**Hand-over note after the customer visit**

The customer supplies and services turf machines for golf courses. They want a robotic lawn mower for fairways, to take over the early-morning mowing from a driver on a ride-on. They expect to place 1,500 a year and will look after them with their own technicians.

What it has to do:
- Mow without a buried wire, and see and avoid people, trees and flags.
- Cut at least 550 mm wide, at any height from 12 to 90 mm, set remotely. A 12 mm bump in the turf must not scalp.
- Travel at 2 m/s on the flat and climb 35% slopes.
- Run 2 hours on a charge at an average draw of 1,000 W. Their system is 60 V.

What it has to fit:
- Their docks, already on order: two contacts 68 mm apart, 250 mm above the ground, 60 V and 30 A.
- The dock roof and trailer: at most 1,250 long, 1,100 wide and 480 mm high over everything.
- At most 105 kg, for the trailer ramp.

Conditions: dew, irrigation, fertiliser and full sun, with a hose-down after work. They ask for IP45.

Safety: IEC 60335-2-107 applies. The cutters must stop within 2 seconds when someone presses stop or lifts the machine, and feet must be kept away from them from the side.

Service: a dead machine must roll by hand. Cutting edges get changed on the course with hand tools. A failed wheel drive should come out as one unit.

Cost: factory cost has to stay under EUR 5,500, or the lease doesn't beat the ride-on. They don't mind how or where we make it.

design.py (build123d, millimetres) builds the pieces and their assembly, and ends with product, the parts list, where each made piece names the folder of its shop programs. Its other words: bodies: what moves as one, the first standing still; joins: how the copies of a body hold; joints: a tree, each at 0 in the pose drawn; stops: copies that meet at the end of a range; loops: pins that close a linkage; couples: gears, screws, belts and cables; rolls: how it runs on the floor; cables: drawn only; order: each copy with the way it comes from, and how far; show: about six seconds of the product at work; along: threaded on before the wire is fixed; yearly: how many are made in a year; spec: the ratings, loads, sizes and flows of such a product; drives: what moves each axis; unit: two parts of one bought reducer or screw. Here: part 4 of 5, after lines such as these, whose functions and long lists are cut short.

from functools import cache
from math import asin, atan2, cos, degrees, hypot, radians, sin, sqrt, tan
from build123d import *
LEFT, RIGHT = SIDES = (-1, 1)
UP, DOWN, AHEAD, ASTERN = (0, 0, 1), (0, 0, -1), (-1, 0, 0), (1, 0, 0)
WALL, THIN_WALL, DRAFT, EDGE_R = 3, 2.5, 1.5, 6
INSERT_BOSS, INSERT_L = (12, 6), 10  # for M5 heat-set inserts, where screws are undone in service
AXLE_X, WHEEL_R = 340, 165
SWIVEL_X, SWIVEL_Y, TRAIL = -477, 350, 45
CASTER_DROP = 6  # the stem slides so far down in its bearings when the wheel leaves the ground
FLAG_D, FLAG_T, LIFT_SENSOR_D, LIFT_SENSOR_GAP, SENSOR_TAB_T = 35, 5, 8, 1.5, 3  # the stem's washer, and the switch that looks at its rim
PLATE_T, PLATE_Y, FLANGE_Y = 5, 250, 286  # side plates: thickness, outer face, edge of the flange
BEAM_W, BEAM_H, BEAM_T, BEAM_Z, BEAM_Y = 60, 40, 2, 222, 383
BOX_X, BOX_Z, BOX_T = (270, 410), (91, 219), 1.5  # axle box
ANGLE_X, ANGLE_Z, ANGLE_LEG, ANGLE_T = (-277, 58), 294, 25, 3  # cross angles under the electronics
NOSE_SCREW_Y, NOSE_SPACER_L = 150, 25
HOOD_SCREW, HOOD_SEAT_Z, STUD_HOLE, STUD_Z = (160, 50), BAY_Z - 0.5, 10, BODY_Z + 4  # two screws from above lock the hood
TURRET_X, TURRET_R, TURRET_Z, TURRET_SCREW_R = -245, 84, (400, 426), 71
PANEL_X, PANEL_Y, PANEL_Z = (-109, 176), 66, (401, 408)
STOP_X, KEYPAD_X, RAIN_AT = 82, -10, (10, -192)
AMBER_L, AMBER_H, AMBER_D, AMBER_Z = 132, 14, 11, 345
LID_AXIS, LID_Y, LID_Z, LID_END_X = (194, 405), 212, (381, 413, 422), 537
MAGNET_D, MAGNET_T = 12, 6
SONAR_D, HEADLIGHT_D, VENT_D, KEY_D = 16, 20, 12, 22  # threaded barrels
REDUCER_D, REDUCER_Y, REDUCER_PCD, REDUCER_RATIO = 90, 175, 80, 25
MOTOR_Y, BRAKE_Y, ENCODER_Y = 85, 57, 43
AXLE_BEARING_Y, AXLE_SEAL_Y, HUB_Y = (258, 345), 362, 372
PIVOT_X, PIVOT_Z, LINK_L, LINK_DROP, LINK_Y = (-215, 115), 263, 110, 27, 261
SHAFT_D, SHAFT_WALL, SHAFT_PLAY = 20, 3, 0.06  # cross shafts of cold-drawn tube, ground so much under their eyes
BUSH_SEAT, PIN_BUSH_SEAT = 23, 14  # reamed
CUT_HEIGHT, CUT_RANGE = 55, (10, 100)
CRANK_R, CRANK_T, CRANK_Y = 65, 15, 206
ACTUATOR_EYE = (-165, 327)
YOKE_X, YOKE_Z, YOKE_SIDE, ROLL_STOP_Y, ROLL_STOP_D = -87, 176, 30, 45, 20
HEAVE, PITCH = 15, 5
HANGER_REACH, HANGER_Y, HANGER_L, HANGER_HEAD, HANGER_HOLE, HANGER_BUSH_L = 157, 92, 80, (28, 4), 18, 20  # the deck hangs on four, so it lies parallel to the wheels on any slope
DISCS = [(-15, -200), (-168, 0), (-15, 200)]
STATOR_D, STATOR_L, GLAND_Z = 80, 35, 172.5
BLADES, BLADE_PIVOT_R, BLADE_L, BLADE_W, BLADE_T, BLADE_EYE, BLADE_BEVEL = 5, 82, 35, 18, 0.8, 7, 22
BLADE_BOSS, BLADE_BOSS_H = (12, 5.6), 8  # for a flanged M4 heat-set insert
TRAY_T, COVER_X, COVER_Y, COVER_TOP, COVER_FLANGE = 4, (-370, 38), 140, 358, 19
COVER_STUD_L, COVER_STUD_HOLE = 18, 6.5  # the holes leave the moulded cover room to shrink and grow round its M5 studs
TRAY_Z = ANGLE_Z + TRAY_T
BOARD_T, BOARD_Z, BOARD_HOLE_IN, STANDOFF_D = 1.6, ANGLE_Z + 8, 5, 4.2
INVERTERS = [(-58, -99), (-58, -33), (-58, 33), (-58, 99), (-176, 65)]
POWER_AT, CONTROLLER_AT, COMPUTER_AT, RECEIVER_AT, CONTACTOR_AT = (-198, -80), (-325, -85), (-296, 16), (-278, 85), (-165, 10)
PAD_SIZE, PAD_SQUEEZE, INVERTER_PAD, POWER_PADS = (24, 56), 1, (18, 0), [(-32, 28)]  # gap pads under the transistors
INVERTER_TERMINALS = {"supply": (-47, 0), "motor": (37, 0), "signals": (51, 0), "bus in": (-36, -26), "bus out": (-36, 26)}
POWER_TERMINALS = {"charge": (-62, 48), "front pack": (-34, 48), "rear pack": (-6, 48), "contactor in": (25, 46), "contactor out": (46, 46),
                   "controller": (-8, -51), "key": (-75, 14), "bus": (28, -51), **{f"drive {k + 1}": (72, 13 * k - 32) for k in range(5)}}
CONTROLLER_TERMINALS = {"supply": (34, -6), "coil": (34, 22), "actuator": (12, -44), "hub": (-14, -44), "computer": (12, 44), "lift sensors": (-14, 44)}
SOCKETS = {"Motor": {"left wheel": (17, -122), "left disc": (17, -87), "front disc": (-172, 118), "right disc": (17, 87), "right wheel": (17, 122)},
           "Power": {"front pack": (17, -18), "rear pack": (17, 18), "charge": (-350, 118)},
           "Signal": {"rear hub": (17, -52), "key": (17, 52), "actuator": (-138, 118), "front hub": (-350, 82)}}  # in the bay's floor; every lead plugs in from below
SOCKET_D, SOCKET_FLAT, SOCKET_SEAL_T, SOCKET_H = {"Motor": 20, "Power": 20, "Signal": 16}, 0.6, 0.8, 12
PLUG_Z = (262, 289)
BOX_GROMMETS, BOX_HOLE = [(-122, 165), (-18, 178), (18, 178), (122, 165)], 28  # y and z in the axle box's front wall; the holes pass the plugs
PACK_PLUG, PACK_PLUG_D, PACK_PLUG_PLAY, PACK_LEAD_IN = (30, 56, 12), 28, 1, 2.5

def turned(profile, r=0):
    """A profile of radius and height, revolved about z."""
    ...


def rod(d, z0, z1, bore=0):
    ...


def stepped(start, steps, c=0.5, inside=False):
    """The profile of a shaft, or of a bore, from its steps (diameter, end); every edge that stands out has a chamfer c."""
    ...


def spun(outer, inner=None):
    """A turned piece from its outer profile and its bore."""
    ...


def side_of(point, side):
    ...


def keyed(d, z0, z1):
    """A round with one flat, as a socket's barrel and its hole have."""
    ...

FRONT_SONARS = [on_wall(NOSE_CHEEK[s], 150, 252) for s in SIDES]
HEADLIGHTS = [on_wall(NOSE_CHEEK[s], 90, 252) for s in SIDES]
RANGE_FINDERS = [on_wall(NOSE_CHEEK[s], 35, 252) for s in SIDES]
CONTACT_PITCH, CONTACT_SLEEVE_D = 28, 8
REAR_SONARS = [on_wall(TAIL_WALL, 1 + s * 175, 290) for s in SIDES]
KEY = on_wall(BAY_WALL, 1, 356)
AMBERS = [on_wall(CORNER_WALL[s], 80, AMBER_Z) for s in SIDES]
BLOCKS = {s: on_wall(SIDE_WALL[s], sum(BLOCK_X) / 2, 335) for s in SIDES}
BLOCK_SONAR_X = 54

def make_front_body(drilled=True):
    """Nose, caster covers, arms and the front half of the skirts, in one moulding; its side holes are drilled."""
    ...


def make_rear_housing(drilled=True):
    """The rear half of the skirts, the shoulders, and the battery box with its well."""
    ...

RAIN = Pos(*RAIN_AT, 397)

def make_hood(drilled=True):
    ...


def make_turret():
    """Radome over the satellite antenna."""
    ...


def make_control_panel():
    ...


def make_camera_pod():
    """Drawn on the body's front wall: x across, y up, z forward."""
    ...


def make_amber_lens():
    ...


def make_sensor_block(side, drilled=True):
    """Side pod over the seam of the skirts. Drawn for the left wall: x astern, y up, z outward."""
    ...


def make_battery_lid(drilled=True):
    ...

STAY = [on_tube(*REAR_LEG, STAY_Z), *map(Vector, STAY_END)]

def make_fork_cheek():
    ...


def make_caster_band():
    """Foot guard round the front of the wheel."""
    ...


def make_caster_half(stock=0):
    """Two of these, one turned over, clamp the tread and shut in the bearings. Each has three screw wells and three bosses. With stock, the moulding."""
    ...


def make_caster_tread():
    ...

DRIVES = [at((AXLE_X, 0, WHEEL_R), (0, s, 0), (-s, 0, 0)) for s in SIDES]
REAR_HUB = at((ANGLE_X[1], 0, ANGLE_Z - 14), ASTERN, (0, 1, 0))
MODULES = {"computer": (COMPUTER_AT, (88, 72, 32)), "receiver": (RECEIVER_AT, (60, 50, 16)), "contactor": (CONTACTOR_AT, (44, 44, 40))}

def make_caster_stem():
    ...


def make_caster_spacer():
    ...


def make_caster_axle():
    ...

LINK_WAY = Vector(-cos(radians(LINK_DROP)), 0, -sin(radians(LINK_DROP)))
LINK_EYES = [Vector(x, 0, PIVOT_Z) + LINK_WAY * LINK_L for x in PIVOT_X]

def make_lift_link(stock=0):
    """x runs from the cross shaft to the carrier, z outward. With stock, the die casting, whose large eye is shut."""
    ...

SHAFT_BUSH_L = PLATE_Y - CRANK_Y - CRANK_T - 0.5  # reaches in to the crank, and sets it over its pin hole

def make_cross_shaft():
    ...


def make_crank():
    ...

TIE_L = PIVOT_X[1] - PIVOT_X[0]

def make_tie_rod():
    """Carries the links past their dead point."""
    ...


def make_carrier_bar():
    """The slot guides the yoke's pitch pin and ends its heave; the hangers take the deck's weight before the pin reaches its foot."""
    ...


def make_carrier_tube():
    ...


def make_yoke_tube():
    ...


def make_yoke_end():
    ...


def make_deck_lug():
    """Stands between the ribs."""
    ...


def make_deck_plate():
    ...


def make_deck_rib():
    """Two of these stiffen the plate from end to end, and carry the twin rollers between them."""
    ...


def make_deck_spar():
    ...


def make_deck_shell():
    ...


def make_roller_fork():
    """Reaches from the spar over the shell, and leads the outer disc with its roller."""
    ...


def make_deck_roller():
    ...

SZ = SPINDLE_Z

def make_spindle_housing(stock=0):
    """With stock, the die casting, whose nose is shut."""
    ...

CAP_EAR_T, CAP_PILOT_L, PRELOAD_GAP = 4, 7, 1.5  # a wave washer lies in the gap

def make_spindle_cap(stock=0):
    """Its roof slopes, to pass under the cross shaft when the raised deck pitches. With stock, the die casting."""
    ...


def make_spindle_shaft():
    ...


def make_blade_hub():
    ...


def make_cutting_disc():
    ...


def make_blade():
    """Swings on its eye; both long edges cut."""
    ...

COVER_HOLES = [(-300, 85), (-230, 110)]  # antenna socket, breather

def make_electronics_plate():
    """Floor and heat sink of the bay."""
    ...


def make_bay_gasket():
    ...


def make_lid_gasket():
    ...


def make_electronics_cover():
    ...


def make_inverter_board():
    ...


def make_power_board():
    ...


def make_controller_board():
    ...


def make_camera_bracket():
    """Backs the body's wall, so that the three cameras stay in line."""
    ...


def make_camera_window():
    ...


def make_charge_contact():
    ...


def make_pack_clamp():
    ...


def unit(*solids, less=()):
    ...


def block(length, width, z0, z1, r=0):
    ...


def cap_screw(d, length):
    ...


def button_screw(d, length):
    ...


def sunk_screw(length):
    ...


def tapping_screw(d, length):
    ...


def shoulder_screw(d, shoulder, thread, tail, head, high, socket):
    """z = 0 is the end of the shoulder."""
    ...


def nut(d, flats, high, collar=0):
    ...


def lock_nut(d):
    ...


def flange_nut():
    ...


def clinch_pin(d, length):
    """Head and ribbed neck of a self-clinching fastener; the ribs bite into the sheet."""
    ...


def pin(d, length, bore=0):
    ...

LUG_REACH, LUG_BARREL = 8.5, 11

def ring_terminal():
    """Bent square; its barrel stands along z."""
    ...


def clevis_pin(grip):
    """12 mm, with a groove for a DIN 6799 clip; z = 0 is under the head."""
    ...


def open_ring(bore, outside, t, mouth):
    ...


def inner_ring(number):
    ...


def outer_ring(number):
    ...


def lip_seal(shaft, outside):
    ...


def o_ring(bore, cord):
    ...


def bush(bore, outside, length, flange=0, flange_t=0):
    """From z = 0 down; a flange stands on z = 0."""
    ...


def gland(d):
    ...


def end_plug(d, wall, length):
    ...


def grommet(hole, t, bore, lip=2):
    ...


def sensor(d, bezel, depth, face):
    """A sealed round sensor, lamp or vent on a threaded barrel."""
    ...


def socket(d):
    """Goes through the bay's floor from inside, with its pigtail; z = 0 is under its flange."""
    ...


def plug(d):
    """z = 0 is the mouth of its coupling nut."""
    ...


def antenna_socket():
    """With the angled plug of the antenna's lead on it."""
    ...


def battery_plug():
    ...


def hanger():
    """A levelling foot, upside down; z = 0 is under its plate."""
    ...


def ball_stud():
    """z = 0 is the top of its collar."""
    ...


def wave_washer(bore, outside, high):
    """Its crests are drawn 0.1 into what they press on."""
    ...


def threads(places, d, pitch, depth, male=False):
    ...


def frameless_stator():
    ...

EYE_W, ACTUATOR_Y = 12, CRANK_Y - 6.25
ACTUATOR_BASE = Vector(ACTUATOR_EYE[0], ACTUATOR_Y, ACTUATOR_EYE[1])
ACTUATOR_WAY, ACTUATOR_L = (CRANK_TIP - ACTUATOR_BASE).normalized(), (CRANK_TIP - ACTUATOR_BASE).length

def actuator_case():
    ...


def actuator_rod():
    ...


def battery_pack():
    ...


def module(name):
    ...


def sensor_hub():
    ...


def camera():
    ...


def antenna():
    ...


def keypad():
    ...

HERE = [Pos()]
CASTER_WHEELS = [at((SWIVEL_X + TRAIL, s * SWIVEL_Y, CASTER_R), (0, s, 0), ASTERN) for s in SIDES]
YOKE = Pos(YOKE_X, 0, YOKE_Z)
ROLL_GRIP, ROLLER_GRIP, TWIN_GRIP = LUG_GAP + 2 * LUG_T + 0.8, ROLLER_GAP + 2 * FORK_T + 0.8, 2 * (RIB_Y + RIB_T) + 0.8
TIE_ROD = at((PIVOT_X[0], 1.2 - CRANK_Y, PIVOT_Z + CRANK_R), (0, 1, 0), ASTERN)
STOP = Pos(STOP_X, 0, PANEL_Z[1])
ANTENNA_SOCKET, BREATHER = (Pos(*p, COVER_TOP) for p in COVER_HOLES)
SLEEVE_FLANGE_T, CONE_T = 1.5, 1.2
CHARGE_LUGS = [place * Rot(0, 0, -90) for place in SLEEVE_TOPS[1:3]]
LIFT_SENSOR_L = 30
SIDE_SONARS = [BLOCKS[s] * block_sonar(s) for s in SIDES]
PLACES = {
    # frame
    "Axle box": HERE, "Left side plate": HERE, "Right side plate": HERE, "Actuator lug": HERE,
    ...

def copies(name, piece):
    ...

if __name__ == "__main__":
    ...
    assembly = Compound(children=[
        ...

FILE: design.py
        *copies("Fork cheek", make_fork_cheek()),  # Fork cheek
        *copies("Caster band", make_caster_band()),  # Caster band
        *copies("Caster stem", make_caster_stem()),  # Caster stem
        *copies("Caster spacer", make_caster_spacer()),  # Caster spacer
        *copies("Caster axle", make_caster_axle()),  # Caster axle
        *copies("Swivel bearing inner", inner_ring(6004)),  # Swivel bearing inner
        *copies("Swivel bearing outer", outer_ring(6004)),  # Swivel bearing outer
        *copies("Stem washer", rod(FLAG_D, 0, FLAG_T, 13)),  # Stem washer
        *copies("Stem nut", lock_nut(12)),  # Stem nut
        *copies("Lift sensor", rod(LIFT_SENSOR_D, -LIFT_SENSOR_L, 0)),  # Lift sensor
        *copies("Lift sensor nut", nut(LIFT_SENSOR_D, 13, 4)),  # Lift sensor nut
        *copies("Caster half", make_caster_half()),  # Caster half
        *copies("Caster tread", make_caster_tread()),  # Caster tread
        *copies("Caster bearing inner", inner_ring(6001)),  # Caster bearing inner
        *copies("Caster bearing outer", outer_ring(6001)),  # Caster bearing outer
        *copies("Caster screw", tapping_screw(4.8, 16)),  # Caster screw
        *copies("Caster axle screw", button_screw(6, 20)),  # Caster axle screw
        *copies("Shaft bush", bush(SHAFT_D + 0.05, BUSH_SEAT, SHAFT_BUSH_L, 30, 1.5)),  # Shaft bush
        *copies("Cross shaft", make_cross_shaft()),  # Cross shaft
        *copies("Crank", make_crank()),  # Crank
        *copies("Lift link", make_lift_link()),  # Lift link
        *copies("Tie rod", make_tie_rod()),  # Tie rod
        *copies("Shaft cap", end_plug(SHAFT_D, SHAFT_WALL, 8)),  # Shaft cap
        *copies("Crank pin", pin(6, 32, 3)),  # Crank pin
        *copies("Link pin", pin(6, 32, 3)),  # Link pin
        *copies("Link bush", bush(12.1, 14, 11.7)),  # Link bush
        *copies("Tie bush", bush(12.1, 14, 5, 20, 1)),  # Tie bush
        *copies("Link screw", shoulder_screw(12, 12.5, 8, 8, 18, 6, 6)),  # Link screw
        *copies("Tie screw", shoulder_screw(12, 7, 8, 12, 18, 6, 6)),  # Tie screw
        *copies("Actuator screw", shoulder_screw(12, 12.5, 8, 15, 18, 6, 6)),  # Actuator screw
        *copies("Actuator nut", lock_nut(8)),  # Actuator nut
        *copies("Actuator case", actuator_case()),  # Actuator case
        *copies("Actuator rod", actuator_rod()),  # Actuator rod
        *copies("Carrier bar", make_carrier_bar()),  # Carrier bar
        *copies("Carrier tube", make_carrier_tube()),  # Carrier tube
        *copies("Yoke tube", make_yoke_tube()),  # Yoke tube
        *copies("Yoke end", make_yoke_end()),  # Yoke end
        *copies("Yoke screw", shoulder_screw(12, 10, 8, 8, 18, 6, 6)),  # Yoke screw
        *copies("Yoke bush", bush(12.1, 14, 5, 20, 1)),  # Yoke bush
        *copies("Deck plate", make_deck_plate()),  # Deck plate
        *copies("Deck lug", make_deck_lug()),  # Deck lug
        *copies("Deck rib", make_deck_rib()),  # Deck rib
        *copies("Deck spar", make_deck_spar()),  # Deck spar
        *copies("Roller fork", make_roller_fork()),  # Roller fork
        *copies("Deck shell", make_deck_shell()),  # Deck shell
        *copies("Deck roller", make_deck_roller()),  # Deck roller
        *copies("Hanger", hanger()),  # Hanger
        *copies("Hanger bush", rod(16, -HANGER_BUSH_L, 0, 8)),  # Hanger bush
        *copies("Hanger nut", nut(8, 13, 6.8)),  # Hanger nut
        *copies("Roll pin", clevis_pin(ROLL_GRIP)),  # Roll pin
        *copies("Roller pin", clevis_pin(ROLLER_GRIP)),  # Roller pin
        *copies("Twin pin", clevis_pin(TWIN_GRIP)),  # Twin pin
        *copies("Pin clip", open_ring(9, 18.5, 1.1, 7.6)),  # Pin clip
        *copies("Shell screw", button_screw(5, 14)),  # Shell screw
        *copies("Shell nut", lock_nut(5)),  # Shell nut
        *copies("Spindle housing", make_spindle_housing()),  # Spindle housing
        *copies("Spindle cap", make_spindle_cap()),  # Spindle cap
        *copies("Spindle shaft", make_spindle_shaft()),  # Spindle shaft
        *copies("Blade hub", make_blade_hub()),  # Blade hub
        *copies("Cutting disc", make_cutting_disc()),  # Cutting disc
        *copies("Blade", make_blade()),  # Blade
        *copies("Blade motor stator", frameless_stator()),  # Blade motor stator
        *copies("Blade motor rotor", rod(47, 0, STATOR_L, 18)),  # Blade motor rotor
        *copies("Spindle bearing inner", inner_ring(6002)),  # Spindle bearing inner
        *copies("Spindle bearing outer", outer_ring(6002)),  # Spindle bearing outer
        *copies("Spindle seal", lip_seal(15, 26)),  # Spindle seal
        *copies("Wave washer", wave_washer(26.5, 31.5, PRELOAD_GAP)),  # Wave washer
        *copies("Cap ring", o_ring(80, 1.5)),  # Cap ring
        *copies("Spindle gland", gland(12)),  # Spindle gland
        *copies("Cap screw", cap_screw(4, 12)),  # Cap screw
        *copies("Spindle screw", cap_screw(6, 20)),  # Spindle screw
        *copies("Spindle nut", lock_nut(6)),  # Spindle nut
        *copies("Hub pin", pin(4, 40, 2)),  # Hub pin
        *copies("Disc screw", button_screw(5, 12)),  # Disc screw

        *copies("Blade insert", unit(rod(BLADE_BOSS[1], -BLADE_BOSS_H, 0, 4), rod(8, 0, 1, 4))),  # Blade insert
        *copies("Blade screw", shoulder_screw(6, 1.2, 4, 6, 11, 2.5, 3)),  # Blade screw
        *copies("Electronics plate", make_electronics_plate()),  # Electronics plate
        *copies("Electronics cover", make_electronics_cover()),  # Electronics cover
        *copies("Bay gasket", make_bay_gasket()),  # Bay gasket
        *copies("Inverter board", make_inverter_board()),  # Inverter board
        *copies("Power board", make_power_board()),  # Power board
        *copies("Controller board", make_controller_board()),  # Controller board
        *copies("Standoff", unit(clinch_pin(STANDOFF_D, 8), less=[rod(3, 3.5, 8)])),  # Standoff
        *copies("Board screw", cap_screw(3, 5)),  # Board screw
        *copies("Module stud", clinch_pin(3, 12)),  # Module stud
        *copies("Module nut", lock_nut(3)),  # Module nut
        *copies("Cover stud", clinch_pin(5, COVER_STUD_L)),  # Cover stud
        *copies("Cover nut", flange_nut()),  # Cover nut
        *copies("Plate screw", cap_screw(5, 14)),  # Plate screw
        *copies("Plate nut", lock_nut(5)),  # Plate nut
        *copies("Motor socket", socket(SOCKET_D["Motor"])),  # Motor socket
        *copies("Motor plug", plug(SOCKET_D["Motor"])),  # Motor plug
        *copies("Power socket", socket(SOCKET_D["Power"])),  # Power socket
        *copies("Power plug", plug(SOCKET_D["Power"])),  # Power plug
        *copies("Signal socket", socket(SOCKET_D["Signal"])),  # Signal socket
        *copies("Signal plug", plug(SOCKET_D["Signal"])),  # Signal plug
        *copies("Socket seal", rod(27, -0.1, 0.9, SOCKET_D["Motor"])),  # Socket seal
        *copies("Socket nut", nut(SOCKET_D["Motor"], 24, 4)),  # Socket nut
        *copies("Signal seal", rod(23, -0.1, 0.9, SOCKET_D["Signal"])),  # Signal seal
        *copies("Signal nut", nut(SOCKET_D["Signal"], 19, 4)),  # Signal nut
        *copies("Thermal pad", block(*PAD_SIZE, -PAD_SQUEEZE / 2, BOARD_Z - TRAY_Z + PAD_SQUEEZE / 2)),  # Thermal pad
        *copies("Vision computer", module("computer")),  # Vision computer
        *copies("RTK receiver", module("receiver")),  # RTK receiver
        *copies("Contactor", module("contactor")),  # Contactor
        *copies("Antenna socket", antenna_socket()),  # Antenna socket
        *copies("Cover seal", rod(17, -0.1, 0.9, VENT_D)),  # Cover seal
        *copies("Breather", sensor(VENT_D, 17, 9, 9)),  # Breather
        *copies("Sensor hub", sensor_hub()),  # Sensor hub
        *copies("Front hub screw", tapping_screw(3.5, 9.5)),  # Front hub screw
        *copies("Rear hub screw", cap_screw(4, 12)),  # Rear hub screw
        *copies("Rear hub nut", lock_nut(4)),  # Rear hub nut
        *copies("Front body", make_front_body()),  # Front body
        *copies("Rear housing", make_rear_housing()),  # Rear housing
        *copies("Hood", make_hood()),  # Hood
        *copies("Battery lid", make_battery_lid()),  # Battery lid
        *copies("Turret", make_turret()),  # Turret
        *copies("Control panel", make_control_panel()),  # Control panel
        *copies("Camera pod", make_camera_pod()),  # Camera pod
        *copies("Amber lens", make_amber_lens()),  # Amber lens
        *copies("Left sensor block", make_sensor_block(LEFT)),  # Left sensor block
        *copies("Right sensor block", make_sensor_block(RIGHT)),  # Right sensor block
        *copies("Camera window", make_camera_window()),  # Camera window
        *copies("Camera bracket", make_camera_bracket()),  # Camera bracket
        *copies("Charge contact", make_charge_contact()),  # Charge contact
        *copies("Pack clamp", make_pack_clamp()),  # Pack clamp
        *copies("Lid gasket", make_lid_gasket()),  # Lid gasket
        *copies("Body screw", tapping_screw(4.8, 16)),  # Body screw
        *copies("Nose spacer", rod(10, 0, NOSE_SPACER_L, 5.3)),  # Nose spacer
        *copies("Nose screw", tapping_screw(4.8, 38)),  # Nose screw
        *copies("Hood grommet", grommet(STUD_HOLE, WALL, 6, 0.8)),  # Hood grommet
        *copies("Hood stud", ball_stud()),  # Hood stud
        *copies("Hood screw", button_screw(5, 16)),  # Hood screw
        *copies("Housing insert", rod(INSERT_BOSS[1], -INSERT_L, 0, 5)),  # Housing insert
        *copies("Turret screw", tapping_screw(3.5, 13)),  # Turret screw
        *copies("Antenna screw", cap_screw(4, 8)),  # Antenna screw
        *copies("Panel screw", tapping_screw(3.5, 13)),  # Panel screw
        *copies("Camera screw", cap_screw(2.5, 10)),  # Camera screw
        *copies("Pod screw", tapping_screw(3.5, 13)),  # Pod screw
        *copies("Amber screw", tapping_screw(2.9, 9.5)),  # Amber screw
        *copies("Block screw", tapping_screw(4.8, 16)),  # Block screw
        *copies("Clamp screw", button_screw(5, 12)),  # Clamp screw
        *copies("Antenna", antenna()),  # Antenna
        *copies("Keypad", keypad()),  # Keypad
        *copies("Stop switch", spun(stepped(-34, [(20, -14), (22, 0), (30, 1.5)]))),  # Stop switch
        *copies("Stop button", turned([(0, 1.5), (9, 1.5), (9, 3.5), (21, 3.5), (21, 6.5, 2), (0, 7)])),  # Stop button
        *copies("Key switch", spun(stepped(-22, [(20, -12), (KEY_D, 0), (28, 3)]))),  # Key switch
        *copies("Key", unit(block(2.5, 8, 3, 7), Pos(0, 0, 12) * Rot(0, 90, 0) * block(13, 22, -1.25, 1.25, 5))),  # Key
        *copies("Panel nut", nut(22, 27, 5)),  # Panel nut
        *copies("Rain sensor", sensor(VENT_D, 18, 14, 9)),  # Rain sensor
        *copies("Camera", camera()),  # Camera
        *copies("Amber lamp", block(96, 7, 0, 2)),  # Amber lamp
        *copies("Sonar", sensor(SONAR_D, 20, 14, 13)),  # Sonar
        *copies("Range finder", sensor(SONAR_D, 20, 14, 10)),  # Range finder
        *copies("Headlight", sensor(HEADLIGHT_D, 24, 14, 18)),  # Headlight
        *copies("Vent nut", nut(VENT_D, 15, 4)),  # Vent nut
        *copies("Sensor nut", nut(SONAR_D, 19, 4)),  # Sensor nut
        *copies("Headlight nut", nut(HEADLIGHT_D, 24, 4)),  # Headlight nut
        *copies("Contact screw", sunk_screw(18)),  # Contact screw
        *copies("Contact sleeve", bush(4.3, CONTACT_SLEEVE_D, WALL, 12, SLEEVE_FLANGE_T)),  # Contact sleeve
        *copies("Contact washer", rod(9, 0, CONE_T, 4.3)),  # Contact washer
        *copies("Charge terminal", ring_terminal()),  # Charge terminal
        *copies("Terminal nut", lock_nut(4)),  # Terminal nut
        *copies("Battery plug", battery_plug()),  # Battery plug
        *copies("Battery plug seal", unit(block(*PACK_PLUG[:2], -0.1, 0.9, 5), less=[keyed(PACK_PLUG_D, -1, 1)])),  # Battery plug seal
        *copies("Battery plug nut", nut(PACK_PLUG_D, 33, 5)),  # Battery plug nut
        *copies("Battery pack", battery_pack()),  # Battery pack
        *copies("Clamp pad", block(80, 28, 0, 3)),  # Clamp pad
        *copies("Lid pin", pin(4, 12)),  # Lid pin
        *copies("Lid striker", tapping_screw(4.8, 16)),  # Lid striker
        *copies("Lid magnet", rod(MAGNET_D, 0, MAGNET_T)),  # Lid magnet
    ])


# ======================================================================== The product

S235, S355, STAINLESS, POM, NYLON = "mild steel S235", "structural steel S355", "stainless steel 304", "acetal (POM)", "PA6-GF30"
FREE_STAINLESS, ALLOY_STEEL, A380, AL6061, AL6063, AL5052 = "stainless steel 303", "alloy steel 42CrMo4", "aluminium A380", "aluminium 6061-T6", "aluminium 6063-T6", "aluminium 5052-H32"
DARK, TYRE, RUBBER, BUSH, BLACK, GREY, RED = "#363638 plastic", "#303032 rubber", "black rubber", "#6a6a60 plastic", "#1b1b1d paint", "#363638 paint", "#c81a20 paint"
REDUCER = "two-stage planetary reducer 25:1, size 90, keyed hollow output, 90 Nm"
WHEEL_MOTOR = "brushless motor 60 V 500 W, 3200 rpm, with Hall sensors"
BRAKE = "spring-applied brake 4 Nm, 48 V 11 W, with latching hand release"
BLADE_MOTOR = "frameless brushless motor 80 x 35, 60 V 500 W, 3000 rpm, with Hall sensors"
LIFT_ACTUATOR = "self-locking linear actuator 12 V 24 W, 1000 N, with Hall feedback, overload cut-off, and limit switches set to a stroke of 62"
STOP_SWITCH = "emergency stop switch 22 mm, two NC contacts, 24 V 3 A"
KEY_SWITCH = "sealed key switch 22 mm, 80 V DC 3 A, key free when off"
POLES = {"Motor": "3 poles 30 A and 9 signal poles", "Power": "2 poles 60 A and 2 signal poles", "Signal": "12 poles 3 A"}
HANDS = ("Left", "Right")


def made(name, material, finish):
    return name, {"folder": name.lower().replace(" ", "_"), "material": material, "finish": finish}


def bought(name, what, **words):
    return name, {"bought": what, **words}


def every(*names):
    return [f"{name}-{k + 1}" for name in names for k in range(len(PLACES[name]))]


def share(k, of, *names):
    """The copies that belong to the k-th of so many like units."""
    return [copy for name in names for copy in every(name)[k * len(PLACES[name]) // of:(k + 1) * len(PLACES[name]) // of]]


def place_of(copy):
    name, _, number = copy.rpartition("-")
    return PLACES[name][int(number) - 1]


def joined(kind, firsts, seconds):
    """Each of the first copies with its share of the second ones."""
    return [[a, seconds[k * len(seconds) // len(firsts)], kind] for k, a in enumerate(firsts)]


def fitted(kind, *couples):
    return [join for a, b in couples for join in joined(kind, every(a), every(b))]


def with_all(kind, *couples):
    return [[a, b, kind] for firsts, seconds in couples for a in firsts for b in seconds]


def put(names, way, travel=200):
    return {"put": [names] if isinstance(names, str) else names, "from": [round(v, 5) for v in way], "travel": travel}


def axial(names, travel=40, way=1):
    """Steps that bring each copy in along its own z; those that come the same way share a step."""
    steps = {}
    for copy in names:
        steps.setdefault(tuple(round(v * way, 5) for v in Plane(place_of(copy)).z_dir), []).append(copy)
    return [put(group, direction, travel) for direction, group in steps.items()]


def built(name, steps, way, travel=200):
    """A group that is built aside, and then put in."""
    return [{"group": name, "steps": steps}, put("@" + name, way, travel)]


def first(copy):
    return {"put": [copy]}


def bearing(name, number):
    return [f"{name} inner-{number}", f"{name} outer-{number}"]


def drive_steps(k):
    out, back = (0, SIDES[k], 0), (0, -SIDES[k], 0)

    def own(*names):
        return share(k, 2, *names)

    shaft = [first(*own("Wheel shaft")), put(bearing("Axle bearing", 2 * k + 2), back), put(own("Axle spacer"), back)]
    return built(f"drive {k + 1}", [
        first(*own("Axle housing")), *built(f"axle {k + 1}", shaft, out, 220), put(bearing("Axle bearing", 2 * k + 1), back), put(own("Axle seal"), out),
        put(own("Axle circlip"), back), put(own("Reducer key"), Plane(DRIVES[k]).x_dir), put(own("Pilot ring"), back),
        put(own("Reducer case", "Reducer carrier", "Reducer sun"), back), *axial(own("Reducer screw"), 150),
        put(own("Wheel motor stator", "Wheel motor rotor"), back), *axial(own("Motor screw"), 120), put(own("Wheel brake", "Brake disc"), back),
        *axial(own("Brake screw"), 60),
        put(own("Encoder magnet"), back), put(own("Wheel encoder"), back), *axial(own("Encoder screw")),
    ], out, 380) + [*axial(own("Drive screw"), 180), put(own("Hub key"), Plane(DRIVES[k]).x_dir, 300), put(own("Wheel hub"), out), put(own("Hub washer"), out),
                    *axial(own("Hub screw")), *axial(own("Brake release"), 60)]


def caster_steps(k):
    out, back = (0, SIDES[k], 0), (0, -SIDES[k], 0)

    def own(*names):
        return share(k, 2, *names)

    wheel = [first(*own("Caster axle")), put(bearing("Caster bearing", 2 * k + 1), out), put(bearing("Caster bearing", 2 * k + 2), back),
             put(own("Caster half")[0], out), put(own("Caster tread"), back), put(own("Caster half")[1], back), *axial(own("Caster screw"), 60)]
    fork = [first(*own("Fork crown")), put(own("Caster stem"), UP), put(own("Fork cheek"), DOWN), put(own("Caster band"), AHEAD),
            *built(f"caster wheel {k + 1}", wheel, DOWN), *axial(own("Caster axle screw"))]
    return [put(bearing("Swivel bearing", 2 * k + 1), DOWN), put(own("Caster spacer"), UP), put(bearing("Swivel bearing", 2 * k + 2), UP),
            *built(f"caster {k + 1}", fork, DOWN), put(own("Stem washer"), UP), *axial(own("Stem nut")),
            put(every("Lift sensor nut")[k + 2], UP, 30), put(own("Lift sensor"), ASTERN, 40), put(every("Lift sensor nut")[k], ASTERN, 30)]


def spindle_steps(k):
    def own(*names):
        return share(k, 3, *names)

    rotor = [first(*own("Spindle shaft")), put(bearing("Spindle bearing", 2 * k + 1), DOWN)]
    cap = [first(*own("Spindle cap")), put(own("Cap ring"), DOWN)]
    motor = [first(*own("Spindle housing")), put(own("Spindle seal"), UP), *built(f"shaft {k + 1}", rotor, UP),
             put(own("Blade motor stator", "Blade motor rotor"), UP),  # each is bonded to its seat beforehand
             put(bearing("Spindle bearing", 2 * k + 2), UP), put(own("Wave washer"), UP), *built(f"cap {k + 1}", cap, UP), *axial(own("Cap screw"))]
    return [*built(f"spindle {k + 1}", motor, UP), *axial(own("Spindle screw"), 100), *axial(own("Spindle nut")), *axial(own("Spindle gland"), 12),
            put(own("Blade hub"), DOWN), *axial(own("Hub pin"), 55)]


def disc_steps(k):
    def own(*names):
        return share(k, 3, *names)

    return [*built(f"disc {k + 1}", [first(*own("Cutting disc")), *axial(own("Blade insert")), put(own("Blade"), DOWN), *axial(own("Blade screw"))], DOWN),
            *axial(own("Disc screw"))]


def side_frame_steps(k):
    side, out = HANDS[k], (0, SIDES[k], 0)
    frame = [first(f"{side} side loop-1"), put(f"{side} side brace-1", side_of((-0.2, -0.3, 1), SIDES[k]), 130),
             put(f"{side} side stay-1", side_of(tuple((STAY[1] - STAY[0]).normalized()), SIDES[k]), 60), put(f"{side} guard strap-1", out),
             *axial(every("Tube insert")[2 * k:2 * k + 2]), *axial(share(k, 2, "Tube cap"))]
    return [*built(f"side frame {k + 1}", frame, (0, SIDES[k], -0.17), 250), *axial(every("Tube bolt")[2 * k:2 * k + 2], 30),
            put(f"{side} side guard-1", out), *axial(share(k, 2, "Guard washer")), *axial(share(k, 2, "Guard screw", "Guard end screw")),
            *axial(share(k, 2, "Guard nut"), 50), *axial(share(k, 2, "Guard end nut"), 15)]


def fender_steps(k):
    fender = [first(f"{HANDS[k]} fender-1"), put(share(k, 2, "Wheel brush"), DOWN), *axial(share(k, 2, "Brush screw"))]
    return [*built(f"fender {k + 1}", fender, UP), *axial(share(k, 2, "Fender screw"), 80), *axial(share(k, 2, "Arm screw"), 30)]


def wheel_steps(k):
    out = (0, SIDES[k], 0)
    return [*built(f"wheel {k + 1}", [first(f"Wheel rim-{k + 1}"), put(f"Tyre-{k + 1}", (0, -SIDES[k], 0))], out), put(f"Hub cap-{k + 1}", out),
            *axial(share(k, 2, "Wheel sleeve")), *axial(share(k, 2, "Wheel bolt"))]


def outward(copy):
    return Plane(place_of(copy)).z_dir


FRAME_STEPS = [
    first("Axle box-1"), put("Left side plate-1", (0, -1, 0)), put("Right side plate-1", (0, 1, 0)), put(every("Cross angle"), UP), put("Front beam-1", AHEAD),
    put(every("Caster boss"), UP), put(every("Sensor tab"), UP),
    put("Actuator lug-1", UP), put(every("Box tie"), UP), put(every("Fender arm"), DOWN), *axial(every("Box grommet")), put(every("Counterweight"), DOWN),
    *axial(every("Weight bolt")),
]
LIFT_STEPS = [
    *axial(every("Shaft bush")), put(every("Crank"), UP), put(every("Cross shaft"), (0, -1, 0), 600), put(every("Crank pin"), ASTERN, 40),
    *built("tie rod", [first("Tie rod-1"), *axial(every("Tie bush"))], UP), *axial(every("Tie screw")), put(every("Actuator case", "Actuator rod"), UP),
    *axial(every("Actuator screw")), *axial(every("Actuator nut"), 15),
]
BAY_STEPS = [
    first("Electronics plate-1"), put(every("Standoff", "Module stud", "Cover stud"), DOWN), put(every("Socket seal", "Signal seal"), UP),
    put(every("Motor socket", "Power socket", "Signal socket"), UP), *axial(every("Socket nut", "Signal nut")), put(every("Thermal pad"), UP),
    put(every("Inverter board", "Power board", "Controller board"), UP),
    *axial(every("Board screw")), put(every("Vision computer", "RTK receiver", "Contactor"), UP), *axial(every("Module nut"), 60), put("Bay gasket-1", UP),
    *built("bay cover", [first("Electronics cover-1"), *axial(every("Cover seal")), *axial(every("Antenna socket", "Breather")),
                         *axial(every("Vent nut")[:2])], UP), *axial(every("Cover nut"), 80),
]
POD_STEPS = [
    *axial(every("Camera")), *axial(["Camera bracket-1"], 15, -1), *axial(every("Camera screw"), 15),
    *built("pod", [first("Camera pod-1"), *axial(["Camera window-1"], 70, -1)], outward("Camera pod-1")), *axial(every("Pod screw"), 20),
]
HOOD_STEPS = [
    first("Hood-1"), put("Antenna-1", UP), *axial(every("Antenna screw")), put("Turret-1", UP), *axial(every("Turret screw")), put("Rain sensor-1", UP),
    *axial(["Vent nut-3"]), put(every("Hood stud"), DOWN),
    *built("panel", [first("Control panel-1"), put("Keypad-1", UP), put(every("Stop switch", "Stop button"), UP), *axial(["Panel nut-1"])], UP),
    *axial(every("Panel screw")),
]
BODY_STEPS = [
    first("Front body-1"), put("Rear housing-1", ASTERN),
    *axial(every("Sonar")[:2] + every("Sonar")[4:] + every("Range finder", "Headlight", "Charge contact")), *axial(every("Contact screw")),
    *axial(every("Contact sleeve"), 15), *axial(every("Charge terminal"), 15), *axial(every("Contact washer"), 15), *axial(every("Terminal nut"), 15),
    *axial(every("Sensor nut")[:6] + every("Headlight nut"), 15), *POD_STEPS,
    *[step for k in (1, 2) for step in built(f"amber {k}", [first(f"Amber lens-{k}"), *axial([f"Amber lamp-{k}"], 20, -1)], outward(f"Amber lens-{k}"))],
    *axial(every("Amber screw"), 20),
    *[step for k, name in enumerate(every("Left sensor block", "Right sensor block"))
      for step in built(f"block {k + 1}", [first(name), *axial([f"Sonar-{k + 3}"]), *axial([f"Sensor nut-{k + 7}"], 15)], outward(name), 60)],
    *axial(every("Block screw"), 20),
    put(every("Battery plug seal"), UP, 250), put(every("Battery plug"), UP, 250), *axial(every("Battery plug nut")), *axial(every("Lid striker")),
    put(every("Key switch", "Key"), outward("Key-1")), *axial(["Panel nut-2"], 24), *axial(every("Housing insert", "Hood grommet")), put("Lid gasket-1", UP),
]
YOKE_STEPS = [first("Yoke tube-1"), put("Yoke end-1", (0, -1, 0)), put("Yoke end-2", (0, 1, 0)), *axial(every("Yoke bush"))]
CARRIER_STEPS = [first("Carrier bar-1"), put(every("Carrier tube"), UP), put("Carrier bar-2", (0, 1, 0))]
DECK_STEPS = [
    first("Deck plate-1"), put("Deck spar-1", UP), put(every("Deck rib"), UP), put(every("Deck lug"), UP), put(every("Roller fork", "Hanger bush"), UP),
    *[step for k in range(3) for step in spindle_steps(k)],
    put(every("Deck roller"), DOWN), *axial(every("Roller pin", "Twin pin"), 160), put("Deck shell-1", DOWN), *axial(every("Shell screw"), 60), *axial(every("Shell nut")),
    *[step for k in range(3) for step in disc_steps(k)],
    *built("yoke", YOKE_STEPS, UP), *axial(every("Roll pin"), 60), put(every("Pin clip"), UP, 40), put(every("Hanger nut"), UP),
    *built("carrier", CARRIER_STEPS, UP), *axial(every("Yoke screw")), *axial(every("Hanger"), 90),
]
ORDER = [
    *FRAME_STEPS, *LIFT_STEPS, *caster_steps(0), *caster_steps(1), *drive_steps(0), *drive_steps(1),
    *built("bay", BAY_STEPS, UP), *axial(every("Plate screw"), 80), *axial(every("Plate nut")), put(every("Sensor hub"), UP),
    *axial(every("Front hub screw", "Rear hub screw"), 15), *axial(every("Rear hub nut"), 12),
    *built("bumper", [first("Rear bumper-1"), *axial(every("Tube insert")[4:]), *axial(every("Bumper tab"), 40, -1)], ASTERN), *axial(every("Tube bolt")[4:]),
    *axial(every("Tab bolt")), *axial(every("Tab nut")),
    *fender_steps(0), *fender_steps(1),
    put(every("Nose spacer"), UP), *built("body", BODY_STEPS, UP, 300), *axial(every("Body screw", "Nose screw"), 60),
    put(every("Motor plug", "Power plug", "Signal plug"), DOWN, 30),
    *[step for k in range(1, 5) for step in built(f"link {k}", [first(f"Lift link-{k}"), *axial([f"Link bush-{k}"], 20, -1)], outward(f"Lift link-{k}"), 60)],
    put(every("Link pin"), (-LINK_WAY.Z, 0, LINK_WAY.X), 60), *axial(every("Shaft cap"), 20), *built("deck", DECK_STEPS, DOWN, 250),
    *axial(every("Link screw"), 30), *built("hood", HOOD_STEPS, UP), *axial(every("Hood screw")),
    *wheel_steps(0), *wheel_steps(1), *side_frame_steps(0), *side_frame_steps(1),
    put(every("Battery pack"), UP, 220), *built("clamp", [first("Pack clamp-1"), put(every("Clamp pad"), DOWN)], UP), *axial(every("Clamp screw")),
    *built("lid", [first("Battery lid-1"), put(every("Lid magnet"), DOWN)], UP), *axial(every("Lid pin"), 20),
]

# Machine screws in tapped holes have a locking patch
JOINS = [
    # MIG welds
    *with_all("weld", (every("Axle box", "Front beam", "Cross angle"), every("Left side plate", "Right side plate")), (every("Caster boss", "Sensor tab"), ["Front beam-1"]),
              (["Actuator lug-1"], ["Right side plate-1"]),
              (every("Box tie"), ["Axle box-1"]), (every("Bumper tab"), ["Rear bumper-1"]), (every("Carrier tube"), every("Carrier bar")),
              (every("Yoke end"), ["Yoke tube-1"]), (every("Deck lug", "Deck rib", "Deck spar", "Hanger bush"), ["Deck plate-1"]),
              (every("Deck lug", "Deck spar"), every("Deck rib")), (every("Roller fork"), ["Deck spar-1"]),
              *[(every(f"{side} side brace", f"{side} side stay", f"{side} guard strap"), every(f"{side} side loop")) for side in HANDS]),
    *joined("weld", every("Tube insert"), every("Left side loop", "Left side stay", "Right side loop", "Right side stay", "Rear bumper", "Rear bumper")),
    *joined("weld", every("Fender arm"), every("Left side plate", "Right side plate")),
    *fitted("weld", ("Caster stem", "Fork crown"), ("Fork cheek", "Fork crown"), ("Fork cheek", "Caster band")),
    *fitted("press", ("Axle bearing outer", "Axle housing"), ("Axle bearing inner", "Wheel shaft"), ("Axle seal", "Axle housing"),
            ("Swivel bearing outer", "Caster boss"), ("Caster bearing outer", "Caster half"), ("Caster bearing inner", "Caster axle"),
            ("Shaft cap", "Cross shaft"), ("Crank pin", "Crank"), ("Link pin", "Lift link"), ("Link bush", "Lift link"), ("Tie bush", "Tie rod"),
            ("Yoke bush", "Yoke tube"),
            ("Spindle bearing inner", "Spindle shaft"), ("Spindle seal", "Spindle housing"), ("Hub pin", "Blade hub"), ("Lid pin", "Battery lid"),
            ("Lid gasket", "Rear housing")),
    *fitted("press", ("Reducer sun", "Wheel motor rotor"), ("Brake disc", "Wheel motor rotor")),  # the sun has a clamping hub, and the disc slides on a splined one
    *fitted("press", ("Blade insert", "Cutting disc"), ("Housing insert", "Rear housing")),  # heat-set; the knurl, which melts in, is left off
    *fitted("press", ("Standoff", "Electronics plate"), ("Module stud", "Electronics plate"), ("Cover stud", "Electronics plate")),  # clinched
    *fitted("glue", ("Standoff", "Electronics plate"), ("Module stud", "Electronics plate")),  # sealant under the heads that lie within the gasket
    *joined("glue", every("Spindle bearing outer")[::2], every("Spindle housing")),  # retaining compound
    *joined("press", every("Shaft bush"), every("Left side plate", "Right side plate")),
    *joined("press", every("Tube cap"), every("Left side loop", "Right side loop")),
    *fitted("snap", ("Box grommet", "Axle box"), ("Hood stud", "Hood grommet")),
    *with_all("snap", (every("Hood grommet")[:4], ["Front body-1"]), (every("Hood grommet")[4:], ["Rear housing-1"])),
    *fitted("glue", ("Tyre", "Wheel rim"), ("Encoder magnet", "Wheel motor rotor"), ("Keypad", "Control panel"), ("Camera window", "Camera pod"),
            ("Amber lamp", "Amber lens"), ("Lid magnet", "Battery lid"), ("Clamp pad", "Pack clamp"),
            ("Blade motor stator", "Spindle housing"), ("Blade motor rotor", "Spindle shaft")),
    *fitted("glue", ("Thermal pad", "Electronics plate")),  # it only clings; the board, screwed down on its standoffs, squeezes it by a fifth
]

BODIES = {
    "frame": ["Axle box-1"],
    **{f"{side.lower()} wheel": share(k, 2, "Wheel shaft", "Wheel hub", "Wheel rim", "Tyre", "Hub cap", "Reducer carrier", "Axle bearing inner", "Axle circlip",
                                      "Axle spacer", "Reducer key", "Hub key", "Hub washer", "Hub screw", "Wheel sleeve", "Wheel bolt") for k, side in enumerate(HANDS)},
    **{f"{side.lower()} rotor": share(k, 2, "Wheel motor rotor", "Reducer sun", "Brake disc", "Encoder magnet") for k, side in enumerate(HANDS)},
    **{f"{side.lower()} swivel": share(k, 2, "Swivel bearing inner", "Caster spacer") for k, side in enumerate(HANDS)},
    **{f"{side.lower()} fork": share(k, 2, "Fork crown", "Fork cheek", "Caster band", "Caster stem", "Stem washer", "Stem nut", "Caster axle", "Caster axle screw",
                                     "Caster bearing inner") for k, side in enumerate(HANDS)},
    **{f"{side.lower()} caster": share(k, 2, "Caster half", "Caster tread", "Caster bearing outer", "Caster screw") for k, side in enumerate(HANDS)},
    "front links": share(0, 2, "Cross shaft", "Shaft cap", "Lift link", "Link pin", "Link bush", "Tie screw") + ["Crank-1", "Crank pin-1"],
    "rear links": share(1, 2, "Cross shaft", "Shaft cap", "Lift link", "Link pin", "Link bush", "Tie screw",
                        "Actuator screw") + every("Crank")[1:] + every("Crank pin")[1:],
    "tie rod": every("Tie rod", "Tie bush"), "actuator case": every("Actuator case"), "actuator rod": every("Actuator rod"),
    "carrier": every("Carrier bar", "Carrier tube", "Link screw"),
    "yoke": every("Yoke tube", "Yoke end", "Yoke screw", "Yoke bush"),
    "deck": every("Deck plate", "Deck shell", "Deck lug", "Deck rib", "Deck spar", "Roller fork", "Roll pin", "Roller pin", "Twin pin", "Pin clip", "Shell screw",
                  "Shell nut", "Hanger", "Hanger bush", "Hanger nut", "Spindle housing", "Spindle cap", "Blade motor stator", "Spindle bearing outer", "Wave washer",
                  "Spindle seal", "Cap ring", "Spindle gland", "Cap screw", "Spindle screw", "Spindle nut"),
    **{f"disc {k + 1}": share(k, 3, "Spindle shaft", "Blade motor rotor", "Spindle bearing inner", "Blade hub", "Hub pin", "Cutting disc", "Disc screw",
                              "Blade insert", "Blade screw") for k in range(3)},
    **{f"blade {k + 1}": [copy] for k, copy in enumerate(every("Blade"))},
    **{f"roller {k + 1}": [copy] for k, copy in enumerate(every("Deck roller"))},
    "lid": every("Battery lid", "Lid magnet", "Lid pin"),
}

ACROSS = (0, 1, 0)
LIFT_TURNS = [LINK_DROP - degrees(asin(-LINK_WAY.Z - (cut - CUT_HEIGHT) / LINK_L)) for cut in CUT_RANGE]
STROKE = [round(hypot(PIVOT_X[1] + CRANK_R * sin(radians(a)) - ACTUATOR_EYE[0], PIVOT_Z + CRANK_R * cos(radians(a)) - ACTUATOR_EYE[1]) - ACTUATOR_L, 1)
          for a in LIFT_TURNS]
ROLL = round(2 * degrees(asin((ROLL_STOP_D - 12) / 4 / ROLL_STOP_Y)), 1)
LID_OPEN = 113


def hinge(name, on, moves, point, axis, **words):
    return {"name": name, "type": "hinge", "on": on, "moves": moves, "at": list(point), "axis": list(axis), **words}


JOINTS = [
    *[hinge(f"{side} {name}", "frame", f"{side} {name}", (AXLE_X, s * y, WHEEL_R), (0, -1, 0)) for name,
      y in (("wheel", sum(AXLE_BEARING_Y) / 2), ("rotor", (MOTOR_Y + REDUCER_Y) / 2)) for side, s in zip(("left", "right"), SIDES)],
    *[hinge(f"{side} swivel", "frame", f"{side} swivel", (SWIVEL_X, s * SWIVEL_Y, BEAM_Z), UP) for side, s in zip(("left", "right"), SIDES)],
    *[{"name": f"{side} drop", "type": "slide", "on": f"{side} swivel", "moves": f"{side} fork", "at": [SWIVEL_X, s * SWIVEL_Y, BEAM_Z], "axis": UP,
       "range": [-CASTER_DROP, 0], "holds_by": "load"} for side, s in zip(("left", "right"), SIDES)],
    *[hinge(f"{side} caster", f"{side} fork", f"{side} caster", place.position, (0, -1, 0)) for side, place in zip(("left", "right"), CASTER_WHEELS)],
    hinge("actuator eye", "frame", "actuator case", ACTUATOR_BASE, ACROSS),
    {"name": "lift", "type": "slide", "on": "actuator case", "moves": "actuator rod", "at": list(ACTUATOR_BASE + ACTUATOR_WAY * 190),
     "axis": list(ACTUATOR_WAY), "range": STROKE},
    hinge("rear links", "frame", "rear links", (PIVOT_X[1], 0, PIVOT_Z), ACROSS),
    hinge("front links", "frame", "front links", (PIVOT_X[0], 0, PIVOT_Z), ACROSS),
    hinge("tie rod", "rear links", "tie rod", (TIE_ROD * Pos(TIE_L, 0, PLATE_T / 2)).position, ACROSS),
    hinge("carrier", "rear links", "carrier", LINK_EYES[1], ACROSS),
    {"name": "float", "type": "turn-slide", "on": "carrier", "moves": "yoke", "at": list(YOKE.position), "axis": UP, "about": ACROSS,
     "range": {"slide": [0, HEAVE], "turn": [-PITCH, PITCH]}, "after": {"float.slide": HEAVE}, "holds_by": "load"},  # the deck tilts only as far as the ground has raised it off its hangers
    hinge("deck roll", "yoke", "deck", YOKE.position, ASTERN, range=[-ROLL, ROLL], after={"float.slide": HEAVE}),
    *[hinge(f"disc {k + 1}", "deck", f"disc {k + 1}", (*p, SZ["stator"]), UP) for k, p in enumerate(DISCS)],
    *[hinge(f"blade {k + 1}", f"disc {k // BLADES + 1}", f"blade {k + 1}", (place * Pos(0, 0, BLADE_T / 2)).position, UP) for k,
      place in enumerate(PLACES["Blade"])],
    *[hinge(f"roller {k + 1}", "deck", f"roller {k + 1}", place.position, ACROSS) for k, place in enumerate(PLACES["Deck roller"])],
    hinge("lid", "frame", "lid", (LID_AXIS[0], 0, LID_AXIS[1]), (0, -1, 0), range=[0, LID_OPEN], holds_by="hand"),  # two magnets keep it shut, and it rests open past its dead point
]  # the stop button, the key and the brakes' release levers move and latch within their units, and are no joints here

# Supply rails
#   60 V: two packs of 20 Ah, 45 A with all motors at their rating. On the power board each pack has a two-way switch, which closes only when it is within
#     1 V of the other, and inputs for its voltage, current and thermistor. A free plug in the well is dead.
#   60 V drives: behind the contactor, a 20 A fuse for each inverter. The controller precharges them through a PTC, and only while the stop button is out.
#   60 V charge: the nose contacts, 30 A, through a two-way switch in the plus line and 40 A of fuses. They are dead until the dock's voltage is sensed on them.
#   12 V: a converter on the power board, 6 A, fed from packs or dock through fuses, diodes and the key switch. With the key out it stops and all
#     switches open, so nothing is live outside the power board. Computer, receiver, lamps, sonars.
#   SAFE: 12 V through the stop button's contacts. The lift's H-bridge, the precharge and RUN.
#   RUN: SAFE through a switch of the controller. The contactor's coil, and a core of the bus cable to every inverter.
#   12 V on each inverter: its own converter, 1 A, behind the contactor. Gate drivers.
#   5 V and 3.3 V: regulators on each board, 0.3 A. Processors, Hall sensors, encoders. Computer and receiver feed cameras and antenna.
# Loads and inputs
#   Wheel motors, 26 A peak in the phases: inverters 1 and 4, a hybrid cable each, whose thin cores go on to brake and encoder.
#   Disc motors, 22 A peak: inverters 2, 3 and 5, a hybrid cable each, with a loop for lift and float.
#   Brakes, 0.23 A: pulsed from 60 V by a low-side switch on their inverter; levers behind the axle box free them for towing.
#   Lift actuator, 2 A: the controller's H-bridge.
#   Cameras, front sonars, range finders, headlights, amber lamps: front hub, one trunk to the vision computer, with a CAN pair of its own and a pair for each camera.
#   Lift sensors on the casters: four cores of that trunk go on to the controller, which drops RUN when both wheels hang, or one for half a second. A broken lead reads as hanging.
#   Side and rear sonars, rain sensor, keypad, stop button: plugged into the rear hub, one trunk to the controller.
#     Each hub feeds and reads its sensors and switches its lamps; the stop button's and lift sensors' cores pass straight through.
#   Without RUN, or above 72 V, gates on each inverter drop its brake and short its motor through the low-side transistors, whatever its processor does.
#     The discs stop within a second and nothing feeds the bus; its capacitors keep the gate drivers up for that time.
#   One CAN line, terminated at both ends: rear hub, controller, power board, inverters 1 to 5. The computer has a serial line of its own.

def cable(d, *corners, finish=RUBBER, deck_from=None, body="deck"):
    """Straight runs with bends of a good three diameters; from one corner on, the cable may ride on another body."""
    points, through = [Vector(p) for p in corners], []
    ways = [(q - p).normalized() for p, q in zip(points, points[1:])]
    for k, (point, before, after) in enumerate(zip(points, ways[:1] + ways, ways + ways[-1:])):
        reach = 3.1 * d * tan(radians(before.get_angle(after) / 2))
        for p, way in ((point - before * reach, before), (point + after * reach, after)):
            if not through or (p - Vector(through[-1][1])).length > 2:
                through.append([body if deck_from is not None and k >= deck_from else "frame", [round(v, 2) for v in p], [round(v, 4) for v in way]])
    return {"d": d, "finish": finish, "through": through}


def spot(place, z=0):
    return tuple((place * Pos(0, 0, z)).position)


def terminal(board_at, terminals, name):
    return (board_at[0] + terminals[name][0], board_at[1] + terminals[name][1], BOARD_Z + BOARD_T)


def overhead(a, b, z):
    """Up from one point, across at height z, and down to the other."""
    return [a, (*a[:2], z), (*b[:2], z), b]


SOCKET_AT = {name: p for sockets in SOCKETS.values() for name, p in sockets.items()}


def pigtail(start, name, over, aside=0):
    """From a terminal in the bay to the back of its socket."""
    x, y = SOCKET_AT[name]
    return overhead(start, (x, y + aside, TRAY_Z + SOCKET_SEAL_T + SOCKET_H), over)


def lead(name, z, aside=0):
    """From a plug under the bay down to height z."""
    x, y = SOCKET_AT[name]
    return [(x, y + aside, PLUG_Z[0]), (x, y + aside, z)]


def on_module(name, x, y):
    (cx, cy), size = MODULES[name]
    return (cx + x, cy + y, TRAY_Z + size[2])


def inverter(k, name):
    return terminal(INVERTERS[k], INVERTER_TERMINALS, name)


def power(name):
    return terminal(POWER_AT, POWER_TERMINALS, name)


def controller(name):
    return terminal(CONTROLLER_AT, CONTROLLER_TERMINALS, name)


def motor_pigtails(k, name):
    yield cable(7, *pigtail(inverter(k, "motor"), name, 342))
    yield cable(3, *pigtail(inverter(k, "signals"), name, 328, 5), finish="grey rubber")


def drive_cables(side, k, name):
    y, low, x = side * BOX_GROMMETS[-1][0], BOX_GROMMETS[-1][1], AXLE_X - 35
    yield from motor_pigtails(k, name)
    yield cable(7, *lead(name, RUN_Z), (140, y, RUN_Z), (200, y, low), (x, y, low))
    for x, start, end, radius in ((AXLE_X - 2, 100, 72, 40), (AXLE_X + 2, 108, 50, 22)):  # brake, encoder
        yield cable(3, *overhead((x, side * start, WHEEL_R + 35), (x, side * end, WHEEL_R + radius), BOX_Z[1] - 2.5))


def disc_cables(k, number, name, *loop):
    gland = PLACES["Spindle gland"][k]
    yield from motor_pigtails(number, name)
    yield cable(7, *lead(name, RUN_Z), *loop, spot(gland, 30), spot(gland, -8), deck_from=3)
    yield cable(2.5, spot(gland, -8), spot(gland, -17), (*spot(gland, -17)[:2], SZ["stator"] + STATOR_L + 7), deck_from=0)


def pack_cables(k, name):
    (x, y, z), low = spot(PLACES["Battery plug"][k], -14), BOX_GROMMETS[1][1]
    yield cable(9, *lead(name, RUN_Z - 4), (145, y, RUN_Z - 4), (205, y, low), (x, y, low), (x, y, z))
    yield cable(9, *pigtail(power(name), name, 349))


def nose_cables(s):
    k, hub_z = SIDES.index(s), BEAM_Z + BEAM_H / 2 + 10
    for n, places in enumerate((RANGE_FINDERS, HEADLIGHTS, FRONT_SONARS)):
        back, x = spot(places[k], -14), SWIVEL_X - 10 + 10 * n
        yield cable(2.5, (x, s * 65, hub_z), *([(x, s * 110, hub_z), (x + 12, s * 140, hub_z + 4 * n)] if n else []),
                    (x + 12 * bool(n), back[1] - s * 4, back[2]), back)
    inside = spot(AMBERS[k], -22)
    yield cable(2.5, (SWIVEL_X, s * 55, hub_z + 8), (SWIVEL_X, s * 55, 282), (-410, s * 110, 282), (*inside[:2], 290), inside, spot(AMBERS[k], AMBER_D - 3.6))
    x, y, z = spot(PLACES["Lift sensor"][k], -LIFT_SENSOR_L)
    yield cable(2.5, (x, y, z), (x + 12, y, z), (x + 12, s * 45, z), (SWIVEL_X + 9, s * 45, z), (SWIVEL_X + 9, s * 45, hub_z + 8))
    lug, (x, y, z), colour = spot(CHARGE_LUGS[k] * Pos(LUG_REACH, 0), LUG_BARREL), power("charge"), ("red rubber", RUBBER)[k]
    down = lead("charge", RUN_Z + 4, 3 * s)
    yield cable(5, *down, (-385, *down[1][1:]), (-440, lug[1], 265), (-496, lug[1], 270), (-511, *lug[1:]), lug, finish=colour)
    yield cable(5, *pigtail((x - 3.6 * s, y, z), "charge", 344 + 5 * k, 3 * s), finish=colour)


def tail_cables(s):
    k, (x, _, z) = SIDES.index(s), spot(REAR_HUB, 9)
    hole = spot(BLOCKS[s] * Pos(BLOCK_SONAR_X, 0), -30)
    yield cable(3, (x, s * 65, z + 6), (x, s * 234, z + 6), (x, s * 234, hole[2]), (hole[0], s * 234, hole[2]), spot(SIDE_SONARS[k], -14))
    back = spot(REAR_SONARS[k], -14)
    yield cable(3, (x + 9, s * 58, z + 8), (x + 25, s * 58, z + 8), (190, s * 190, back[2]), (494, s * 190, back[2]), (508, back[1], back[2]), back)


HUB_TOP_Z, RUN_Z, SLACK_Z = ANGLE_Z, 238, COVER_TOP + 10
FRONT_GLAND_X = spot(PLACES["Spindle gland"][1], 30)[0]

CABLES = [
    *drive_cables(LEFT, 0, "left wheel"), *drive_cables(RIGHT, 3, "right wheel"),
    *disc_cables(0, 1, "left disc", (DISCS[0][0], -25, 226), (DISCS[0][0], -25, 176)), *disc_cables(1, 4, "front disc", (-160, 175, 215), (FRONT_GLAND_X, 175, 176)),
    *disc_cables(2, 2, "right disc", (DISCS[2][0], 25, 226), (DISCS[2][0], 25, 176)),
    *pack_cables(0, "front pack"), *pack_cables(1, "rear pack"),
    cable(5, *lead("actuator", 245), (-138, 168, 245), (-138, 168, 284), (-100, ACTUATOR_Y, 284), (-100, ACTUATOR_Y, 307.3), deck_from=4, body="actuator case"),
    cable(5, *lead("rear hub", 245), (96, -52, 245), (96, -52, 280), (76, -52, 280)),
    cable(5, *lead("front hub", 245), (-400, 82, 245), (-435, 30, 251), (SWIVEL_X + 14, 30, 251)),
    cable(3, *lead("key", 245), (150, 52, 245), (195, 190, 270), (490, 190, 270), (492, 30, 356), (492, 0, 356), spot(KEY, -22)),
    *nose_cables(LEFT), *nose_cables(RIGHT), *tail_cables(LEFT), *tail_cables(RIGHT),
    *[cable(2.5, spot(place), spot(place, -24), (-414, y, 282), (SWIVEL_X, y, 282), (SWIVEL_X, y, 260)) for place in PLACES["Camera"]
      for y in [place.position.Y]],
    cable(4, (67, 0, HUB_TOP_Z), (67, 0, 325), (STOP_X, 0, 345), spot(STOP, -34)),
    cable(3, *overhead((67, 20, HUB_TOP_Z), (KEYPAD_X, 0, 372), 372)[:3], (KEYPAD_X, 0, PANEL_Z[1])),
    cable(3, (67, -20, HUB_TOP_Z), (67, -20, 369), (-12, -150, 369), (*RAIN_AT, 369), spot(RAIN, -14)),
    cable(3, (TURRET_X, 0, TURRET_Z[0]), (TURRET_X, 0, SLACK_Z), (TURRET_X, -90, SLACK_Z), (-130, -90, SLACK_Z), (-130, COVER_HOLES[0][1], SLACK_Z),
          (COVER_HOLES[0][0] + 5, COVER_HOLES[0][1], SLACK_Z)),  # its slack lets the hood be lifted and unplugged
    # in the bay
    cable(3, spot(ANTENNA_SOCKET, -8.2), on_module("receiver", COVER_HOLES[0][0] - RECEIVER_AT[0], 0)),
    *[cable(7, (x, y, z), (x, y, 331), (x, CONTACTOR_AT[1] - 22, 331), finish="red rubber") for x, y, z in map(power, ("contactor in", "contactor out"))],
    *[cable(5, *overhead(power(f"drive {k + 1}"), inverter(k, "supply"), 343 + k), finish="red rubber") for k in range(len(INVERTERS))],
    *[cable(2.2, *overhead(inverter(k, "bus out"), inverter(k + 1, "bus in"), 328), finish="grey rubber") for k in range(len(INVERTERS) - 1)],
    *[cable(3, *overhead(a, b, z), finish="grey rubber") for a, b, z in [
        (power("controller"), controller("supply"), 330), (power("bus"), inverter(0, "bus in"), 330),
        (controller("computer"), on_module("computer", -20, -16), 345), (on_module("computer", 20, 16), on_module("receiver", 13, 0), 345),
        (controller("coil"), on_module("contactor", 0, 12), 351)]],
    *[cable(4, *pigtail(start, name, z), finish="grey rubber") for start, name, z in [
        (controller("actuator"), "actuator", 352), (controller("hub"), "rear hub", 347), (power("key"), "key", 352),
        (on_module("computer", -30, 16), "front hub", 346), (controller("lift sensors"), "front hub", 340)]],
]

product = {
    "name": "Fairway robot mower",
    "yearly": 1500,
    "pieces": dict([
        # Frame
        made("Axle box", S235, BLACK),
        made("Left side plate", S355, BLACK),
        made("Right side plate", S355, BLACK),
        made("Front beam", S235, BLACK),
        made("Cross angle", S235, BLACK),
        made("Actuator lug", S355, BLACK),
        made("Box tie", S235, BLACK),
        made("Fender arm", S355, BLACK),
        made("Caster boss", S355, BLACK),
        made("Sensor tab", S235, BLACK),
        made("Counterweight", S235, GREY),
        bought("Weight bolt", "ISO4762 M8x20"),
        bought("Box grommet", "slit rubber grommet for a 28 mm hole", finish=RUBBER, material="rubber EPDM", grams=5),
        # Red frames, guards and fenders
        made("Left side loop", S235, RED),
        made("Left side brace", S235, RED),
        made("Left side stay", S235, RED),
        made("Left guard strap", S235, RED),
        made("Left side guard", "PP", DARK),
        made("Left fender", "PP", DARK),
        made("Right side loop", S235, RED),
        made("Right side brace", S235, RED),
        made("Right side stay", S235, RED),
        made("Right guard strap", S235, RED),
        made("Right side guard", "PP", DARK),
        made("Right fender", "PP", DARK),
        made("Rear bumper", S235, RED),
        made("Bumper tab", S235, RED),
        bought("Tab bolt", "ISO4762 M6x20"),
        bought("Tab nut", "ISO7040 M6"),
        bought("Tube insert", "weld-in threaded insert M10 for tube 25 x 1.5", finish="steel", material=S235, grams=42, threads=threads(HERE, 10, 1.5, 18)),
        bought("Tube bolt", "ISO4762 M10x20"),
